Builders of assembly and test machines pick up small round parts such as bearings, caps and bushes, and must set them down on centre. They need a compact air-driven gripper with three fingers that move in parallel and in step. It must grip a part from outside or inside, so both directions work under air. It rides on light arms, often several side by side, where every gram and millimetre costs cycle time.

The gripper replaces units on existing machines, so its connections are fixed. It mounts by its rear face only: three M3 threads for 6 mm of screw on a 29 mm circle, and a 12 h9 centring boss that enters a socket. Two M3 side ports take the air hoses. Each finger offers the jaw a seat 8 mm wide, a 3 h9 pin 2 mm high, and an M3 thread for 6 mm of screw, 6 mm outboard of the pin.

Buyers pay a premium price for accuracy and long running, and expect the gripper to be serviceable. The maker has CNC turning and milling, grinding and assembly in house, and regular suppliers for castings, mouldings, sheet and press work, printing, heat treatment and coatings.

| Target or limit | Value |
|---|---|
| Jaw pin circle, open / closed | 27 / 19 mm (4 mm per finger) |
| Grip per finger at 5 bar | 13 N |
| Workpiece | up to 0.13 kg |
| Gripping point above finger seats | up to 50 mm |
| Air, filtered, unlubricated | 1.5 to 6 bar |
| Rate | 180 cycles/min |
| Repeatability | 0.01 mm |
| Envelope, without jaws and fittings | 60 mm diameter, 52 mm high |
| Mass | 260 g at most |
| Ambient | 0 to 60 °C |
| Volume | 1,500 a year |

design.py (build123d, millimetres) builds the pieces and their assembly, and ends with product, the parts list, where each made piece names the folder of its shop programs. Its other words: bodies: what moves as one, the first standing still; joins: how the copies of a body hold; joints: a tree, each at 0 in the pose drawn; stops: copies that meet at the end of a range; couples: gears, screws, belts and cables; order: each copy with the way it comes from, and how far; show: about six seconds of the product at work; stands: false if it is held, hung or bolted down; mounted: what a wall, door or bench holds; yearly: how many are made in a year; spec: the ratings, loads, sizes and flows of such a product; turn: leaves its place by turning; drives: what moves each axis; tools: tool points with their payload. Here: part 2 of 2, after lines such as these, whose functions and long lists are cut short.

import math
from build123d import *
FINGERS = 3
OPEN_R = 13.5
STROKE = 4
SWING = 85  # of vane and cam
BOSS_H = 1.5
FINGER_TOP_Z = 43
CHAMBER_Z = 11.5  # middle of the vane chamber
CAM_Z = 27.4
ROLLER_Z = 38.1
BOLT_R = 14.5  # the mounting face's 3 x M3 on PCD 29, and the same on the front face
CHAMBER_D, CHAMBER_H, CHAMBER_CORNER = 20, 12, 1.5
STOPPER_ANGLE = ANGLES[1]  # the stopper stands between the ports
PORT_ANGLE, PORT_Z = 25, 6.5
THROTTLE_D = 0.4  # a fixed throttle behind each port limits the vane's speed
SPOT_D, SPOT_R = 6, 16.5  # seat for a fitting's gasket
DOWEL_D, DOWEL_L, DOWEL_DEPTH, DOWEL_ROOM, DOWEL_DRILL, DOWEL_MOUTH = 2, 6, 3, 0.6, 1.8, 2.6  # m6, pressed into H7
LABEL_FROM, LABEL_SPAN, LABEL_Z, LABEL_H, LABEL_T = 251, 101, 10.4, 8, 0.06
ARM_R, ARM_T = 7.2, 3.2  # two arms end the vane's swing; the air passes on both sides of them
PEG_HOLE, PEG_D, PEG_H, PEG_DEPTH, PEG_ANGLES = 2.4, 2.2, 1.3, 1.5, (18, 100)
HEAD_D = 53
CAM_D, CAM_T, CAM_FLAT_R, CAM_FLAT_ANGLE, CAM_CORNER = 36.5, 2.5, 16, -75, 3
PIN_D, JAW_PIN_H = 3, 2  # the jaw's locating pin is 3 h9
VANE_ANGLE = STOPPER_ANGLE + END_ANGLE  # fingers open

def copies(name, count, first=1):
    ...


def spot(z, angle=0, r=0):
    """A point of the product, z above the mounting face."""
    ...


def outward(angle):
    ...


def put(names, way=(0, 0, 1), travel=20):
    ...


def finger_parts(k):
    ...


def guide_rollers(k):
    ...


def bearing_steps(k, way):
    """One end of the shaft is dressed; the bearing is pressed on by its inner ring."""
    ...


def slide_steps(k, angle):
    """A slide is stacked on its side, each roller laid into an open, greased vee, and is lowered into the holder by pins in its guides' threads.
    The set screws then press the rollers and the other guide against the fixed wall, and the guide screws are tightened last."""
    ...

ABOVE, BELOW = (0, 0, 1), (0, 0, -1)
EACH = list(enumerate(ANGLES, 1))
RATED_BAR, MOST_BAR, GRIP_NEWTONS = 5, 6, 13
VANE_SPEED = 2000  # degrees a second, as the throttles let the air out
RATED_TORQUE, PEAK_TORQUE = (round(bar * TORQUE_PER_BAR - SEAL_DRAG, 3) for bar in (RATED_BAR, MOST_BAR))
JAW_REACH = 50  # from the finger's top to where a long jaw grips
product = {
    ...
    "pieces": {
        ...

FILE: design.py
        "Joint dowel": {"bought": f"ISO2338 {DOWEL_D}x{DOWEL_L}"},
        "Dowel": {"bought": f"ISO2338 {DOWEL_D}x{DOWEL_L}"},
        "Label": {"bought": "self-adhesive polyester label 30 x 8, blank", "material": "PET", "finish": "#e4e4e2 plastic"},
    },
    "bodies": {
        "housing": ["Rear body-1", "Front body-1", "Stopper-1", "Stopper seal-1", "Adaptor-1", "Guide holder-1", "Cover-1"],
        "vane": ["Vane shaft-1", "Vane seal-1", *copies("Bearing inner ring", 2), "Cam spacer-1", "Cam-1", "Cam washer-1", "Cam screw-1"],
        **{f"finger {k}": finger_parts(k) + guide_rollers(k) for k, _ in EACH},
        **{f"pin roller {k}": [f"Pin roller-{k}"] for k, _ in EACH},
    },
    "joins": [
        ["Vane seal-1", "Vane shaft-1", "overmould"],
        *[[ring, "Vane shaft-1", "press"] for ring in copies("Bearing inner ring", 2)],
        *[[pin, "Rear body-1", "press"] for pin in copies("Joint dowel", 2)],
        *[[pin, "Adaptor-1", "press"] for pin in copies("Dowel", 2)],
        *[[f"{pin}-{k}", f"Finger-{k}", "press"] for k, _ in EACH for pin in ("Jaw pin", "Follower pin")],
        ["Label-1", "Front body-1", "glue"],
    ],
    "joints": [
        {"name": "vane", "type": "hinge", "on": "housing", "moves": "vane", "at": spot(CHAMBER_Z), "axis": [0, 0, 1], "range": [0, SWING]},
        *[{"name": f"finger {k}", "type": "slide", "on": "housing", "moves": f"finger {k}", "at": spot(ROLLER_Z, a, OPEN_R),
           "axis": outward(a + 180), "range": [0, STROKE]} for k, a in EACH],
        *[{"name": f"pin roller {k}", "type": "hinge", "on": f"finger {k}", "moves": f"pin roller {k}", "at": spot(CAM_Z + CAM_T / 2, a, OPEN_R),
           "axis": [0, 0, 1]} for k, a in EACH],
    ],
    "stops": [{"joint": "vane", "at": end, "between": ["Vane seal-1", "Stopper-1"]} for end in (0, SWING)],
    "couples": [{"follows": f"finger {k}", "drive": "vane", "ratio": STROKE / SWING, "between": [f"Pin roller-{k}", "Cam-1"]} for k, _ in EACH],
    "drives": [{"joint": "vane", "by": ["Rear body-1", "Vane shaft-1"], "rated": RATED_TORQUE, "peak": PEAK_TORQUE, "speed": VANE_SPEED, "brake": False}],
    "tools": [{"on": "Cover-1", "at": spot(FINGER_TOP_Z + JAW_PIN_H), "payload_kg": 0.13}],
    "order": [
        put("Rear body-1"),
        put(copies("Joint dowel", 2)),
        {"group": "rotor", "steps": [
            put("Vane shaft-1"), put("Vane seal-1", outward(VANE_ANGLE)), *bearing_steps(1, BELOW), *bearing_steps(2, ABOVE),
            # The stopper's seal is stretched over one arm and cheek into its groove
            {"group": "stopper", "steps": [
                put("Stopper-1"), {**put("Stopper seal-1"), "turn": {"at": spot(CHAMBER_Z), "axis": [0, 0, 1], "angle": 180}}]},
            put("@stopper", outward(STOPPER_ANGLE))]},
        put("@rotor"),
        put("Joint O-ring-1", travel=25),
        put("Front body-1", travel=25),
        put(copies("Joint bolt", FINGERS), BELOW),
        {"group": "adaptor", "steps": [put("Adaptor-1"), put("Dowel-1", BELOW), put("Dowel-2")]},
        put("@adaptor"),
        put(copies("Adaptor bolt", FINGERS)),
        put("Cam spacer-1"), put("Cam-1"), put("Cam washer-1"), put("Cam screw-1"),
        {"group": "slides", "steps": [put("Guide holder-1"), *[step for k, a in EACH for step in slide_steps(k, a)]]},
        # With the vane on its stop and the fingers drawn out, each follower's head stands over the outer end of a track
        put("@slides"),
        put(copies("Holder bolt", FINGERS)),
        put("Cover-1"),
        put(copies("Cover screw", FINGERS)),
        put("Label-1", outward(LABEL_FROM + LABEL_SPAN / 2)),
    ],
    "show": [{"move": {"vane": turn}, "seconds": seconds} for turn, seconds in ((SWING, 1.5), (SWING, 0.5), (0, 1.5), (SWING, 0.5), (0, 0.5), (SWING, 0.5), (0, 1))],
    "stands": False,
    "mounted": ["Rear body-1"],
    "spec": {
        "size": [HEAD_D, HEAD_D, BOSS_H + FINGER_TOP_Z + JAW_PIN_H],
        "grams": 225,
        "mates": [["Rear body-1", f"PCD {2 * BOLT_R:g}"], ["Rear body-1", "M3"], *[[f"Finger-{k}", "M3"] for k, _ in EACH]],
        # Each finger takes a third of the torque
        "work": [{"drive": "vane", "by": "fluid", "out": f"finger {k}", "travel": STROKE, "newtons": GRIP_NEWTONS,
                  "rated": round(1000 * RATED_TORQUE / FINGERS)} for k, _ in EACH],
        "loads": [{"in": "Rear body-1", "bar": MOST_BAR}, {"in": "Front body-1", "bar": MOST_BAR},
                  *[{"on": f"Finger-{k}", "newtons": round(GRIP_NEWTONS * PEAK_TORQUE / RATED_TORQUE), "way": outward(a),
                     "at": spot(FINGER_TOP_Z + JAW_REACH, a, OPEN_R)} for k, a in EACH]],
        # Each way ends in its room, which fills and vents through the same port
        "flows": [{"of": "air", "bar": MOST_BAR, "bore": THROTTLE_D, "in": spot(PORT_Z, STOPPER_ANGLE + side * PORT_ANGLE, SPOT_R - 1),
                   "out": spot(CHAMBER_Z, STOPPER_ANGLE + side * PEG_ANGLES[1], (2 * ARM_R + ARM_T + CHAMBER_D) / 4)} for side in (1, -1)],
    },
}
